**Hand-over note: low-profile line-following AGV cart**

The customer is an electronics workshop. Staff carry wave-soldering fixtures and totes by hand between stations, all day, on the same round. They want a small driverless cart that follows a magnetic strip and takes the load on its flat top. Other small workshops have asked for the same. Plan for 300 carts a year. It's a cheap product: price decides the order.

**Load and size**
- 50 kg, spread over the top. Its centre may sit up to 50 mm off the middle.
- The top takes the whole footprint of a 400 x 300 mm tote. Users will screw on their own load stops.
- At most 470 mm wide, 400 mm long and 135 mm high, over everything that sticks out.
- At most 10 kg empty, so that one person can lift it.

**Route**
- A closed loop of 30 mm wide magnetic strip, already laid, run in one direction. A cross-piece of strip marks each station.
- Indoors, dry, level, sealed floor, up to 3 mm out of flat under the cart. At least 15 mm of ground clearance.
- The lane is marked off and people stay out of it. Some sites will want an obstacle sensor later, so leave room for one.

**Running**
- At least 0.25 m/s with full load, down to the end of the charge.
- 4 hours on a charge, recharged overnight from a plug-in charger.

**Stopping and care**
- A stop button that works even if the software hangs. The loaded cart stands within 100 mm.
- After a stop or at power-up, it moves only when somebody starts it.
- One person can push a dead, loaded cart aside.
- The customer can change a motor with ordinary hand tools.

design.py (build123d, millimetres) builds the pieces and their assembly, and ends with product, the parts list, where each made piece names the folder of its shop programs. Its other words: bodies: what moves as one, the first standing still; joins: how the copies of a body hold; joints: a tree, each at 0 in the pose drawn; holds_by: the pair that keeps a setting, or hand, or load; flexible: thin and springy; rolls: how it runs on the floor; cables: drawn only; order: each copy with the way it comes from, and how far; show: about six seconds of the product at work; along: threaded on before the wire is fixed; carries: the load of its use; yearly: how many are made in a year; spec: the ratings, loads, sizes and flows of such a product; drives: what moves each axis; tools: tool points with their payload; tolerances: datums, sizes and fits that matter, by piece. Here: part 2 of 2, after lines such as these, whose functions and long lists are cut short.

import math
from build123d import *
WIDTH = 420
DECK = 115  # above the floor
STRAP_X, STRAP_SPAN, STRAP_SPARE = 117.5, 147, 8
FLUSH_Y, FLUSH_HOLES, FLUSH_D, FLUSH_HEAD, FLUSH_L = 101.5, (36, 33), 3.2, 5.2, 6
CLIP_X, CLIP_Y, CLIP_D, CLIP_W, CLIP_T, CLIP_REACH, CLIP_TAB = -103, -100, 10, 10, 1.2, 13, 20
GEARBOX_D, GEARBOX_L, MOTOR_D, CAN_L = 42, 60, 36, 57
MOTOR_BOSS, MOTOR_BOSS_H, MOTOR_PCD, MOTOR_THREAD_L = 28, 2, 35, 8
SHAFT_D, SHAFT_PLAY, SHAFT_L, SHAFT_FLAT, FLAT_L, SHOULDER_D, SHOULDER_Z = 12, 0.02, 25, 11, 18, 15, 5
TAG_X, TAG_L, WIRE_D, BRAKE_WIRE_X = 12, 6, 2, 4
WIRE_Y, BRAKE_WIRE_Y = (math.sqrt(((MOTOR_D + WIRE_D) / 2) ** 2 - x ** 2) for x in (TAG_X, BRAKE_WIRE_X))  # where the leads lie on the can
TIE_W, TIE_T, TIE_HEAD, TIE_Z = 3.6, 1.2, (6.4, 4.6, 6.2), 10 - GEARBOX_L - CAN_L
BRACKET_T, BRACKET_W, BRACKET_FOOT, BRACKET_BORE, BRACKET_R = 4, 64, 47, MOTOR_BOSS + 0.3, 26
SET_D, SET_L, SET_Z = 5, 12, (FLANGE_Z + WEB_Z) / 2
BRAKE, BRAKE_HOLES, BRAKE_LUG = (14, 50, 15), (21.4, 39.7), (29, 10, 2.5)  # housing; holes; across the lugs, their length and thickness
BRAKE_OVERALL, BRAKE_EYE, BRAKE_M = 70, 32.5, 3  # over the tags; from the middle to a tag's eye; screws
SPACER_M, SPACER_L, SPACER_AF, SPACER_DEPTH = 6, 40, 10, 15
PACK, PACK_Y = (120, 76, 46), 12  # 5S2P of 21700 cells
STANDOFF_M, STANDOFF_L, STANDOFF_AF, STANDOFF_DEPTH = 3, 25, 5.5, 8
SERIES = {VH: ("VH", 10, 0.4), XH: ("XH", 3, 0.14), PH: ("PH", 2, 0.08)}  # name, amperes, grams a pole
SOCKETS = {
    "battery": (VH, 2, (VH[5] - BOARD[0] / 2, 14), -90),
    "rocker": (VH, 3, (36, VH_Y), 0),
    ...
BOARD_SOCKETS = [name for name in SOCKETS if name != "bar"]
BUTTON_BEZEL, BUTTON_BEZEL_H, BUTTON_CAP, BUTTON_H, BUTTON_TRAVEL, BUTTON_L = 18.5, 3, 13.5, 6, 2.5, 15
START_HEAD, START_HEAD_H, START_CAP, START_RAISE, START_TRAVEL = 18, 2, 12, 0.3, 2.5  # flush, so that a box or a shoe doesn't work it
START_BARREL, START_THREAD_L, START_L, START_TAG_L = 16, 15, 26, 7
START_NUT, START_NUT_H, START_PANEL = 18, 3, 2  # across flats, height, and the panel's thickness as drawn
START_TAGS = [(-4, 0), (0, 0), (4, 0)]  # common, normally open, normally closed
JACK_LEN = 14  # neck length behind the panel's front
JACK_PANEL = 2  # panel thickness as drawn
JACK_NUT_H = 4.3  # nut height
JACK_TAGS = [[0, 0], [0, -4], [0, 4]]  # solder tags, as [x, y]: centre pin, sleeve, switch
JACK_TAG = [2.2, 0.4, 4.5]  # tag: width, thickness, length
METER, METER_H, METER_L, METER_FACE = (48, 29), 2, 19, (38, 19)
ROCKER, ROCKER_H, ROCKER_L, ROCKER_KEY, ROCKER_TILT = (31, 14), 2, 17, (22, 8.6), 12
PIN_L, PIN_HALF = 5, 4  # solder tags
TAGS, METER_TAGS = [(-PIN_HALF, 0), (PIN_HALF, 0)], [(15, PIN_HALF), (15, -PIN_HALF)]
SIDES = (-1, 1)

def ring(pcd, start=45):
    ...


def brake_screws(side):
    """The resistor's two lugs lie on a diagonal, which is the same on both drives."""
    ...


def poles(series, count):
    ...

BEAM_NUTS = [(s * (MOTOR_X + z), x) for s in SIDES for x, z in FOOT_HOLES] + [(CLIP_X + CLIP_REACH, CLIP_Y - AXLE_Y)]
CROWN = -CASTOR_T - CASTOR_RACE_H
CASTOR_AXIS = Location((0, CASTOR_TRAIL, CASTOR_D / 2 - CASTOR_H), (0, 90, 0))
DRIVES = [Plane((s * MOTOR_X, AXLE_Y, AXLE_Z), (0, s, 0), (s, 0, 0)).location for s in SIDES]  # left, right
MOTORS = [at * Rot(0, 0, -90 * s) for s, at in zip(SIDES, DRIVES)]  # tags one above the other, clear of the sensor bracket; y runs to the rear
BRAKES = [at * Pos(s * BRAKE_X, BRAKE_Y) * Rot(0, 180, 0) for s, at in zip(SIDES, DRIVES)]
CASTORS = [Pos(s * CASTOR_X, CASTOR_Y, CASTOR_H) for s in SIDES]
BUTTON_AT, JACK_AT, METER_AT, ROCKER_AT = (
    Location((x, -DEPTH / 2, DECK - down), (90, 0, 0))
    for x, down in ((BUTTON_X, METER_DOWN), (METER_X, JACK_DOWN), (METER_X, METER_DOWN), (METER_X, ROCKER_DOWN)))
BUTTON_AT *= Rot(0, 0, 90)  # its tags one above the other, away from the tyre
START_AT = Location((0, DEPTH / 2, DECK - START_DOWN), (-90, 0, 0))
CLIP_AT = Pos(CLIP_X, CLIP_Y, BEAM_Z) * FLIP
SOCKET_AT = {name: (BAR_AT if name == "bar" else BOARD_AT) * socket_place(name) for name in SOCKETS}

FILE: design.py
# ================================================================ wiring
def spot(place, x=0, y=0, z=0):
    return [round(v, 2) for v in (place * Pos(x, y, z)).position]


def plug_end(name, pole=None):
    series, count, _, _ = SOCKETS[name]
    return spot(SOCKET_AT[name], 0 if pole is None else poles(series, count)[pole], -series[5] - series[7], series[6] / 2)


def cable(d, colour, *points):
    return {"d": d, "finish": f"{colour} plastic", "through": [["frame", list(at), list(way)] for at, way in points]}


X, Y, Z = (1, 0, 0), (0, 1, 0), (0, 0, 1)
LEFT, FRONT, DOWN = (-1, 0, 0), (0, -1, 0), (0, 0, -1)
COLOURS = ("red", "black")


def through_clip(k=None):
    """Eight of the panel's wires lie in a ring in the clip, round the ninth."""
    r, turn = (0, 0) if k is None else (3, k * math.pi / 4)
    return [(spot(CLIP_AT, r * math.cos(turn), y, CLIP_D / 2 + CLIP_T + r * math.sin(turn)), Y) for y in (CLIP_W / 2 + 1, -CLIP_W / 2 - 1)]


def on_motor(n, up, back, z):
    return spot(MOTORS[n], -SIDES[n] * up, back, z)


def under_tie(n, s):
    """A motor lead leaves its lower (-1) or upper (1) tag to the rear, and turns back along the can, under the tie."""
    end = -GEARBOX_L - CAN_L
    return [(on_motor(n, s * TAG_X, 0, end - TAG_L + 1), (-0.7 * SIDES[n], 1, 0)), (on_motor(n, s * TAG_X, 7.5, end - TAG_L - 1.5), Y),
            *[(on_motor(n, s * TAG_X, y, z), (SIDES[n], 0, 0)) for y, z in ((WIRE_Y + 0.4, end), (WIRE_Y, TIE_Z + TIE_W / 2))]]


def from_brake(n, s):
    """A resistor's lead runs from its lower (-1) or upper (1) tag along the gear motor, under the tie."""
    points = [spot(BRAKES[n], 0, s * BRAKE_EYE, BRAKE[2] / 2), on_motor(n, s * BRAKE_WIRE_X, BRAKE_WIRE_Y + 1, TIE_Z + 25),
              on_motor(n, s * BRAKE_WIRE_X, BRAKE_WIRE_Y, TIE_Z - TIE_W / 2)]
    return [(at, (-SIDES[n], 0, 0)) for at in points]


def brake_leads(n, name, *way):
    """The lower lead ends on the motor's plus tag, the upper one in the motor's plug."""
    end, side = -GEARBOX_L - CAN_L, SIDES[n]
    return [cable(WIRE_D, "white", *from_brake(n, -1), (on_motor(n, -BRAKE_WIRE_X, BRAKE_WIRE_Y, end - 1), (-side, 0, 0)),
                  (on_motor(n, -BRAKE_WIRE_X - 1, 9, end - TAG_L - 4), (0, -1, -0.3)), (on_motor(n, -TAG_X + 0.5, 0, end - TAG_L + 0.5), (side, -1, -1))),
            cable(WIRE_D, "white", *from_brake(n, 1), *way, (plug_end(name, -2), Y))]


def jack_tag(k):
    return spot(JACK_AT, *JACK_TAGS[k], -JACK_LEN - JACK_TAG[2]), Y


def leads(k):
    """The plus (0) or minus (1) lead of each pair."""
    colour, s, outer = COLOURS[k], SIDES[k], -k
    return [
        cable(2.4, colour, ((STRAP_X - PACK[0] / 2, 38 - 2 * s, 88), LEFT), (plug_end("battery", k), LEFT)),
        cable(WIRE_D, colour, *under_tie(0, s), ((-80, -87, 54 + 10 * s), (0.1, 1, 1)), (plug_end("left motor", outer), Y)),
        cable(WIRE_D, colour, *under_tie(1, s), ((82 - 2 * s, -89 - 3 * s, 58 + 9 * s), (0, 0.4, 1)), ((62, -86 - 2 * s, 80), LEFT), ((-18, -86 - 2 * s, 82), LEFT),
              (plug_end("right motor", outer), Y)),
        cable(2.2, "red", (spot(ROCKER_AT, *TAGS[k], -ROCKER_L - PIN_L), (1, 0.8, 0)), ((-100, -141 - 1.3 * s, 35), (1, 0, 0.2)), ((-84 - 1.5 * s, -142, 58), Z),
              *through_clip(1 + k), (plug_end("rocker", outer), Y)),
        cable(1.6, colour, jack_tag(k), *through_clip(6 - k), (plug_end("jack", k), Y)),
        cable(1.4, colour, (spot(METER_AT, *METER_TAGS[k], -METER_L - PIN_L), Y), ((-101 + 1.5 * s, -130, 77 - 2 * s), (0, 1, 1.2)), *through_clip(None if k else 0),
              (plug_end("meter", k), Y)),
        cable(1.4, "yellow", (spot(BUTTON_AT, *TAGS[k], 1 - BUTTON_L - PIN_L), X), ((-138, -150, 82 + s), (1, 0, 0.2)), ((-116, -130, 86 + s), (1, 1.5, 0.1)),
              *through_clip(3 + k), ((-126, -72, 87 + s), (-1, 0.5, 0)), ((-150, -42, 85 + s), Y), (plug_end("button", outer), X)),
        cable(1.4, "green", (spot(START_AT, *START_TAGS[k], -START_L - START_TAG_L), FRONT), (plug_end("start", k), FRONT)),
    ]


# Rails
#   Pack, 18.5 V (21 V full), 8 Ah: 1.25 mm2 pair to J1, then the 10 A blade fuse F1.
#   Charge, 21 V 2 A: jack, 0.33 mm2 pair to J3, 60 V Schottky diode D6 and 3 A resettable fuse F2; it joins the pack ahead of the rocker.
#   D6 keeps the pack off the jack's pin, and blocks a reversed charger.
#   Motor rail, 18.5 V, 4.4 A at peak: from F1 through J2 and the 16 A rocker, 1 mm2 pair. It also feeds the voltmeter at J4.
#   Logic, 5 V 0.3 A: step-down converter U1, for the controller U2, the stop latch U5, the relays, the sounder and the sensors.
# Loads and inputs
#   Left and right motor, 1 A rated, limited to 2.2 A: 6 A bridges U3 and U4, relays K1 and K2, J6 and J7, 0.75 mm2 pairs.
#   A relay without current (a stop, the rocker off, a dead pack) parts its motor from the bridge and closes it over the 12 ohm 50 W resistor on its
#   bracket, through a third 0.75 mm2 silicone lead in the motor's plug. That brakes with 3 N m a wheel at full speed, and the loaded cart stands
#   within 60 mm. Pushed by hand it puts 17 W into each resistor at 0.36 m/s and 33 W at 0.5 m/s; the tyres skid at 64 W, which warms resistor and
#   bracket by 27 K a minute. It is for level floors: there is no holding brake, and it creeps on a ramp.
#   No encoders: the guide sensor closes the loop, and the bridges' current sense gives the controller the speed.
#   Stop: the relays' coils return through the red button (J5, normally closed) and the jack's switch (J3). A press, a charger's plug
#   or a broken lead drops the relays and clears the latch U5, which also puts the bridges to sleep. U5 stays clear on release and at power-up.
#   Start: only a fresh press of the rear button (J11, normally open, 0.2 mm2 pair) sets U5, and a stop overrides it. The sounder BZ1 warns, and the cart leaves.
#   The controller can clear U5, at a station or off the strip, but can't set it, and it doesn't read the red button. Its program is no part of this design.
#   Guide sensor, J8: six cores for 5 V, ground, three address lines and the Hall signal. It leads the axle, so the cart runs forward only, round a loop.
CABLES = leads(0) + leads(1) + [
    *brake_leads(0, "left motor", ((-53, -88, 58), (0, 1, 1))),
    *brake_leads(1, "right motor", ((25, -88, 73), (-1, 0.2, 0.4)), ((-18, -86, 79), LEFT)),
    cable(1.4, "yellow", jack_tag(2), *through_clip(7), (plug_end("jack", 2), Y)),
    cable(4, "grey", (plug_end("bar"), Y), ((0, -95, 30), (0, 1, 0.2)), ((0, -72, 60), Z), (plug_end("sensor"), Y)),
]


# ================================================================ product
def copies(name, count, first=1):
    return [f"{name}-{k}" for k in range(first, first + count)]


def thread(male, d, pitch, start, end, x=0, y=0):
    return {"male": male, "d": d, "pitch": pitch, "from": [x, y, start], "to": [x, y, end]}


def made(folder, material, finish):
    return {"folder": folder, "material": material, "finish": finish}


def unit(name, material, finish, grams, *threads):
    return {"bought": name, "material": material, "finish": finish, "grams": grams, **({"threads": list(threads)} if threads else {})}


def put(names, way=None, travel=30):
    return {"put": names if isinstance(names, list) else [names], **({"from": list(way), "travel": travel} if way else {})}


def connector(name):
    """A socket and its plug, by their series and poles."""
    series, count, _, _ = SOCKETS[name]
    kind, amps, grams = SERIES[series]
    return {f"{name.capitalize()} {half}": unit(f"JST {kind} connector, {count}-pole, {amps} A", "pa66", finish, round(grams * count, 1))
            for half, finish in (("socket", "#ece6d2 plastic"), ("plug", "white plastic"))}


def on_board(half, names):
    return [f"{name.capitalize()} {half}-1" for name in names]


def wheel_body(n):
    return [f"{name}-{n}" for name in ("Hub", "Motor shaft", "Wheel centre", "Tread")] \
        + copies("Set screw, thread lock", 2, 2 * n - 1) + copies("Wheel screw, thread lock", 4, 4 * n - 3)


def drive_steps(n):
    """A drive is built on the bench. It comes from below, a little to the rear so that its foot passes the panel's parts, and is screwed to the beam."""
    s, pair, four = SIDES[n - 1], 2 * n - 1, 4 * n - 3
    out, inward = (s, 0, 0), (-s, 0, 0)
    return [
        {"group": f"drive {n}", "steps": [
            put(BRACKETS[n]),
            put(copies("Dowel", 2, pair), Z),
            put(f"Brake resistor-{n}", inward),  # on heat-sink paste
            put(copies("Resistor screw, thread lock", 2, pair), inward),
            put([f"Gearbox-{n}", f"Motor-{n}", f"Motor shaft-{n}"], inward, 75),
            put(copies("Motor screw, thread lock", 4, four), out),
            put(f"Hub-{n}", out),
            put(f"Set screw, thread lock-{pair}", (0, s, 0)),
            put(f"Set screw, thread lock-{pair + 1}", Z),
            put([f"Wheel centre-{n}", f"Tread-{n}"], out),
            put(copies("Wheel screw, thread lock", 4, four), out),
            {"put": [f"Cable tie-{n}"], "in_place": "tied"}]},
        {"put": [f"@drive {n}"], "path": [[0, 0, -6], [0, 6, 0], [0, 0, -104]]},
        put(copies("Bracket screw, thread lock", 4, four), DOWN, 110),
    ]


def castor_steps(n):
    """A castor gets its four tapped spacers on the bench, and goes under the deck as one piece.
    The rear bolts pass the fork's legs from the side; with the fork swung round, they go straight in like the front ones."""
    four = 4 * n - 3
    return [
        {"group": f"castor {n}", "steps": [
            put([f"Castor plate-{n}", f"Castor fork-{n}", f"Castor wheel-{n}"]),
            put([f"Castor bolt, thread lock-{four + k}" for k in (0, 2)], DOWN, 80),
            *[{"put": [f"Castor bolt, thread lock-{four + k}"], "path": [[0, 0, -12.5], [25 * s, 0, 0]]} for k, s in zip((1, 3), SIDES)],
            put(copies("Castor spacer", 4, four), Z)]},
        put(f"@castor {n}", DOWN, 110),
        put(copies("Castor screw, thread lock", 4, four), Z),
    ]


GEARMOTOR = "planetary gear motor 42 mm, 24 V, 110 rpm, 1.5 N m, 12 mm shaft in two ball bearings, side load 360 N"
WHEEL = "drive wheel 90 x 24, polyurethane bonded to an aluminium centre, bore 20, four holes on 30, 80 kg"
CASTOR = "swivel castor, top plate 62 x 48, 50 x 20 polyurethane, 40 kg"
VOLTMETER = "panel voltmeter 48 x 29, three red LED digits, two-wire, 4.5 to 30 V"
SWITCH = "rocker switch KCD3 31 x 14, cut-out 28 x 11, 1-pole, 16 A"
BUTTON = "push button R13-507 16 mm, momentary, normally closed, 3 A"
START = "panel push button 16 mm, momentary, flush, 3 A"
JACK = "DC barrel socket, panel 5.5 x 2.5, M12, 24 V 5 A"
YELLOW_ZINC = "#b9ad62 zinc steel"
HANDS = {1: "left", 2: "right"}
BRACKETS = {n: f"{hand.capitalize()} motor bracket-1" for n, hand in HANDS.items()}
PAYLOAD = 50

product = {
    "name": "Low-profile line-following AGV cart",
    "yearly": 300,
    "pieces": {
        "Shell": made("shell", "steel DC01", "white paint"),
        "Drive beam": made("drive_beam", "mild steel S235", "white paint"),
        "Deck stiffener": made("deck_stiffener", "mild steel S235", "white paint"),
        "End stop": made("end_stop", "steel DC01", "white paint"),
        **{f"{hand.capitalize()} motor bracket": {**made(f"{hand}_motor_bracket", "mild steel S235", "#1c1c1c zinc steel"),
                                                 "threads": [thread(False, BRAKE_M, 0.5, 0, BRACKET_T, *p) for p in brake_screws(SIDES[n - 1])]} for n, hand in HANDS.items()},
        "Hub": made("hub", "aluminium 6061-T6", "aluminium"),
        "Battery strap": made("battery_strap", "steel DC01", "black paint"),
        "Battery pad": made("battery_pad", "foam", "black foam"),
        "Sensor bracket": made("sensor_bracket", "aluminium 5052-H32", "#161616 anodised aluminium"),
        "Sensor case": made("sensor_case", "PETG", "black plastic"),
        "Control board": made("control_board", "FR4", "green plastic"),
        "Sensor board": made("sensor_board", "FR4", "green plastic"),
        "Gearbox": unit(GEARMOTOR, "steel", "steel", 420, *[thread(False, 4, 0.7, 0, -MOTOR_THREAD_L, *p) for p in ring(MOTOR_PCD)]),
        "Motor": unit(GEARMOTOR, "zinc steel", "grey zinc steel", 215),
        "Motor shaft": unit(GEARMOTOR, "steel C45", "steel", 35),
        "Wheel centre": unit(WHEEL, "aluminium", "aluminium", 94),
        "Tread": unit(WHEEL, "polyurethane", "black rubber", 50),
        "Brake resistor": unit("wirewound resistor 12 ohm 50 W in an aluminium housing, HS50", "aluminium", "#c9a23c anodised aluminium", 32),
        "Castor spacer": unit("hexagon standoff M6 x 40, female-female, 10 across flats, steel", "zinc steel", "zinc steel", 21,
                              thread(False, SPACER_M, 1, 0, SPACER_DEPTH), thread(False, SPACER_M, 1, SPACER_L, SPACER_L - SPACER_DEPTH)),
        "Castor plate": unit(CASTOR, "zinc steel", "zinc steel", 70),
        "Castor fork": unit(CASTOR, "zinc steel", "zinc steel", 85),
        "Castor wheel": unit(CASTOR, "polyurethane", "#a8261c plastic", 35),
        "Battery": unit("lithium-ion battery pack 5S2P, 18.5 V 8 Ah, with protection board and thermistor", "cells in PVC sleeve", "#1f5fb4 plastic", 760),
        "Warning label": unit("self-adhesive polyester label 120 x 12, printed: CART CAN TIP. Set loads down in the middle, never on an edge",
                              "polyester", "#f2c200 plastic", 0.4),
        "Voltmeter": unit(VOLTMETER, "ABS", "black plastic", 16),
        "Voltmeter display": unit(VOLTMETER, "epoxy", "#ff1e2d plastic", 4),
        "Power switch": unit(SWITCH, "pa66", "black plastic", 7),
        "Power rocker": unit(SWITCH, "PC", "#9c1612 plastic", 2),
        "Stop button": unit(BUTTON, "pa66", "black plastic", 5, thread(True, 16, 1, 0, -BUTTON_L)),
        "Stop button cap": unit(BUTTON, "ABS", "#c8161a plastic", 1),
        "Button nut": unit(BUTTON, "pa66", "black plastic", 1, thread(False, 16, 1, 0, 3)),
        "Start button": unit(START, "stainless steel 304", "stainless steel", 13.7, thread(True, START_BARREL, 1, 0, -START_THREAD_L)),
        "Start button cap": unit(START, "stainless steel 304", "stainless steel", 2.3),
        "Start button nut": unit(START, "nickel brass", "nickel", 2.4, thread(False, START_BARREL, 1, -START_PANEL, -START_PANEL - START_NUT_H)),
        "Charging jack": unit(JACK, "pa6, glass-filled", "black plastic", 2, thread(True, 12, 1, 0, -JACK_LEN)),
        "Jack contacts": unit(JACK, "brass, nickel-plated", "nickel", 0.55),
        "Jack nut": unit(JACK, "brass, nickel-plated", "nickel", 2, thread(False, 12, 1, -JACK_PANEL, -JACK_PANEL - JACK_NUT_H)),
        **{half: piece for name in BOARD_SOCKETS for half, piece in connector(name).items()},
        "Cable clip": {**unit("nylon P-clip 10 mm, 10 wide, M4, black", "pa6", "black plastic", 0.85), "flexible": True},
        "Cable tie": {**unit("cable tie 3.6 x 200, nylon, 180 N", "pa66", "natural white nylon", 0.8), "flexible": True},
        "Standoff": unit("hexagon standoff M3 x 25, female-female, 5.5 across flats, brass", "brass", "brass", 4.8,
                         thread(False, 3, 0.5, 0, STANDOFF_DEPTH), thread(False, 3, 0.5, STANDOFF_L, STANDOFF_L - STANDOFF_DEPTH)),
        "Flush screw, thread lock": unit("countersunk cross-recess screw M3 x 6, small head", "steel", "nickel", 0.4, thread(True, 3, 0.5, 1.5 - FLUSH_HEAD / 2, -FLUSH_L)),
        "Castor screw, thread lock": {"bought": "ISO7045 M6x12", "finish": YELLOW_ZINC},
        "Strap screw, thread lock": {"bought": "ISO7045 M4x8", "finish": YELLOW_ZINC},
        "Standoff screw, thread lock": {"bought": "ISO7045 M3x8", "finish": YELLOW_ZINC},
        "Board screw, thread lock": {"bought": "ISO7045 M3x8", "finish": YELLOW_ZINC},
        "Resistor screw, thread lock": {"bought": "ISO7045 M3x6", "finish": YELLOW_ZINC},
        "Castor bolt, thread lock": {"bought": "ISO4017 M6x12"},
        "Beam nut": {"bought": "CLINCH M4"},
        "Strap nut": {"bought": "CLINCH M4"},
        "Sensor nut": {"bought": "CLINCH M3"},
        "Dowel": {"bought": "ISO2338 4x8"},
        "Bracket screw, thread lock": {"bought": "ISO4762 M4x10"},
        "Clip screw, thread lock": {"bought": "ISO7045 M4x8", "finish": YELLOW_ZINC},
        "Wheel screw, thread lock": {"bought": "ISO4762 M4x10"},
        "Motor screw, thread lock": {"bought": "ISO4762 M4x10"},
        "Set screw, thread lock": {"bought": "ISO4026 M5x12"},
        "Sensor board screw": {"bought": "TAPPING 2.9x8"},
        "Case screw": {"bought": "TAPPING 2.9x9.5"},
    },
    "bodies": {
        "frame": ["Shell-1"],
        **{f"{hand} wheel": wheel_body(n) for n, hand in HANDS.items()},
        **{f"{hand} castor fork": [f"Castor fork-{n}"] for n, hand in HANDS.items()},
        **{f"{hand} castor wheel": [f"Castor wheel-{n}"] for n, hand in HANDS.items()},
        "button": ["Stop button cap-1"],
        "start button": ["Start button cap-1"],
        "rocker": ["Power rocker-1"],
    },
    "joins": [
        ["Drive beam-1", "Shell-1", "weld"],  # TIG stitches, 15 long: the rear leg to the deck, both ends to the skirts
        ["Deck stiffener-1", "Shell-1", "weld"],  # likewise: flange and seats to the deck, the leg's ends to the skirts
        *[[stop, "Shell-1", "weld"] for stop in copies("End stop", 2)],  # likewise: the lower edge to the skirt, and the back to the deck's bend
        *[[nut, "Drive beam-1", "press"] for nut in copies("Beam nut", len(BEAM_NUTS))],
        *[[nut, "Battery strap-1", "press"] for nut in copies("Strap nut", 2)],
        *[[nut, "Sensor bracket-1", "press"] for nut in copies("Sensor nut", 4)],
        *[[f"Dowel-{k}", BRACKETS[(k + 1) // 2], "press"] for k in range(1, 5)],
        *[[f"Cable tie-{n}", f"Motor-{n}", "tie"] for n in HANDS],  # drawn tight on its ratchet
        ["Battery pad-1", "Shell-1", "glue"],  # self-adhesive
        *[[label, "Shell-1", "glue"] for label in copies("Warning label", 2)],  # likewise
        ["Voltmeter-1", "Shell-1", "snap"],
        ["Power switch-1", "Shell-1", "snap"],
        *[[socket, "Control board-1", "solder"] for socket in on_board("socket", BOARD_SOCKETS)],
        ["Sensor socket-2", "Sensor board-1", "solder"],
    ],
    "joints": [
        *[{"name": f"{hand} wheel", "type": "hinge", "on": "frame", "moves": f"{hand} wheel",
           "at": spot(DRIVES[n - 1]), "axis": X} for n, hand in HANDS.items()],
        *[{"name": f"{hand} castor swivel", "type": "hinge", "on": "frame", "moves": f"{hand} castor fork",
           "at": spot(CASTORS[n - 1], z=CROWN), "axis": Z} for n, hand in HANDS.items()],
        *[{"name": f"{hand} castor wheel", "type": "hinge", "on": f"{hand} castor fork", "moves": f"{hand} castor wheel",
           "at": spot(CASTORS[n - 1] * CASTOR_AXIS), "axis": X} for n, hand in HANDS.items()],
        {"name": "stop button", "type": "slide", "on": "frame", "moves": "button", "at": spot(BUTTON_AT), "axis": Y, "range": [0, BUTTON_TRAVEL]},  # its own spring returns it
        {"name": "start button", "type": "slide", "on": "frame", "moves": "start button", "at": spot(START_AT), "axis": FRONT, "range": [0, START_TRAVEL]},  # likewise
        {"name": "power rocker", "type": "hinge", "on": "frame", "moves": "rocker", "at": spot(ROCKER_AT), "axis": Z, "range": [0, 2 * ROCKER_TILT],
         "holds_by": ["Power rocker-1", "Power switch-1"]},
    ],
    # 85 rpm unloaded at 18.5 V, about 77 with the payload (0.36 m/s); the bridges limit the peak to twice the rated torque
    "drives": [{"joint": f"{hand} wheel", "by": [f"Gearbox-{n}", f"Motor shaft-{n}"], "rated": 1.5, "peak": 3, "speed": 510} for n, hand in HANDS.items()],
    "tools": [{"on": "Shell-1", "at": [0, 0, DECK], "payload_kg": PAYLOAD}],
    "carries": [{"on": ["Shell-1"], "newtons": round(9.81 * PAYLOAD)}],
    "rolls": {"along": FRONT, "wheels": [w for n, hand in HANDS.items() for w in ([f"{hand} wheel", f"Tread-{n}"], [f"{hand} castor wheel", f"Castor wheel-{n}"])]},
    "tolerances": {"Hub": {"features": [{"at": [0, -SHAFT_D / 2, SET_Z], "size": "H7", "ra": 1.6}]}},
    "cables": CABLES,
    "order": [
        put("Shell-1"),
        {"group": "beam", "steps": [put("Drive beam-1"), put(copies("Beam nut", len(BEAM_NUTS)), Z)]},
        put("@beam", DOWN, 110),
        put("Deck stiffener-1", DOWN, 110),
        put("End stop-1", FRONT),
        put("End stop-2", Y),
        put(copies("Warning label", 2), Z),
        put(["Voltmeter-1", "Voltmeter display-1"], FRONT),
        put(["Power switch-1", "Power rocker-1"], FRONT),
        put(["Stop button-1", "Stop button cap-1"], FRONT),
        put(["Charging jack-1", "Jack contacts-1"], FRONT),
        put(["Button nut-1", "Jack nut-1"], Y, 22),
        put(["Start button-1", "Start button cap-1"], Y, 40),
        put("Start button nut-1", FRONT, 35),
        put("Cable clip-1", DOWN, 110),
        put("Clip screw, thread lock-1", DOWN, 110),
        *drive_steps(1),
        *drive_steps(2),
        {"group": "sensor board", "steps": [put("Sensor board-1"), put("Sensor socket-2", Z), put("Sensor plug-2", Y)]},
        {"group": "sensor bar", "steps": [put("Sensor case-1"), put("@sensor board", Z), put(copies("Sensor board screw", 2), Z)]},
        {"group": "sensor", "steps": [put("Sensor bracket-1"), put(copies("Sensor nut", 4), DOWN, 10), put("@sensor bar", DOWN), put(copies("Case screw", 2), Z)]},
        put("@sensor", DOWN, 110),
        put(copies("Flush screw, thread lock", 4), Z),
        *castor_steps(1),
        *castor_steps(2),
        put(copies("Standoff", 4), DOWN, 110),
        put(copies("Standoff screw, thread lock", 4), Z),
        {"group": "controller", "steps": [put("Control board-1"), put(on_board("socket", BOARD_SOCKETS), DOWN)]},
        put("@controller", DOWN, 110),
        put(copies("Board screw, thread lock", 4), DOWN, 110),
        put(on_board("plug", [name for name in BOARD_SOCKETS if SOCKETS[name][3] == 0]), FRONT, 12),
        put("Button plug-1", LEFT, 12),
        put("Start plug-1", Y, 12),
        put("Battery pad-1", DOWN, 110),
        put("Battery-1", DOWN, 110),
        {"group": "strap", "steps": [put("Battery strap-1"), put(copies("Strap nut", 2), DOWN)]},
        put("@strap", DOWN, 110),
        put(copies("Strap screw, thread lock", 2), Z),
        put("Battery plug-1", X, 12),
    ],
    "show": [
        {"move": {"start button": START_TRAVEL}, "seconds": 0.3},
        {"move": {"start button": 0}, "seconds": 0.3},
        {"move": {"start button": 0}, "seconds": 1},
        *[{"move": {"roll": roll, "left castor swivel": swing, "right castor swivel": swing}, "seconds": 1, "steady": True}
          for roll, swing in ((300, 10), (660, -10), (1020, 0))],
        {"move": {"stop button": BUTTON_TRAVEL, "roll": 1075}, "seconds": 0.4},
        {"move": {"stop button": 0}, "seconds": 0.3},
        {"move": {"stop button": 0}, "seconds": 0.7},
    ],
    "spec": {"size": [WIDTH, None, None], "grams": 8600, "volts": 18.5, "watts": 30, "run_hours": 4,
             "loads": [{"joint": f"{hand} wheel", "newton_metres": 3} for hand in HANDS.values()]},
}
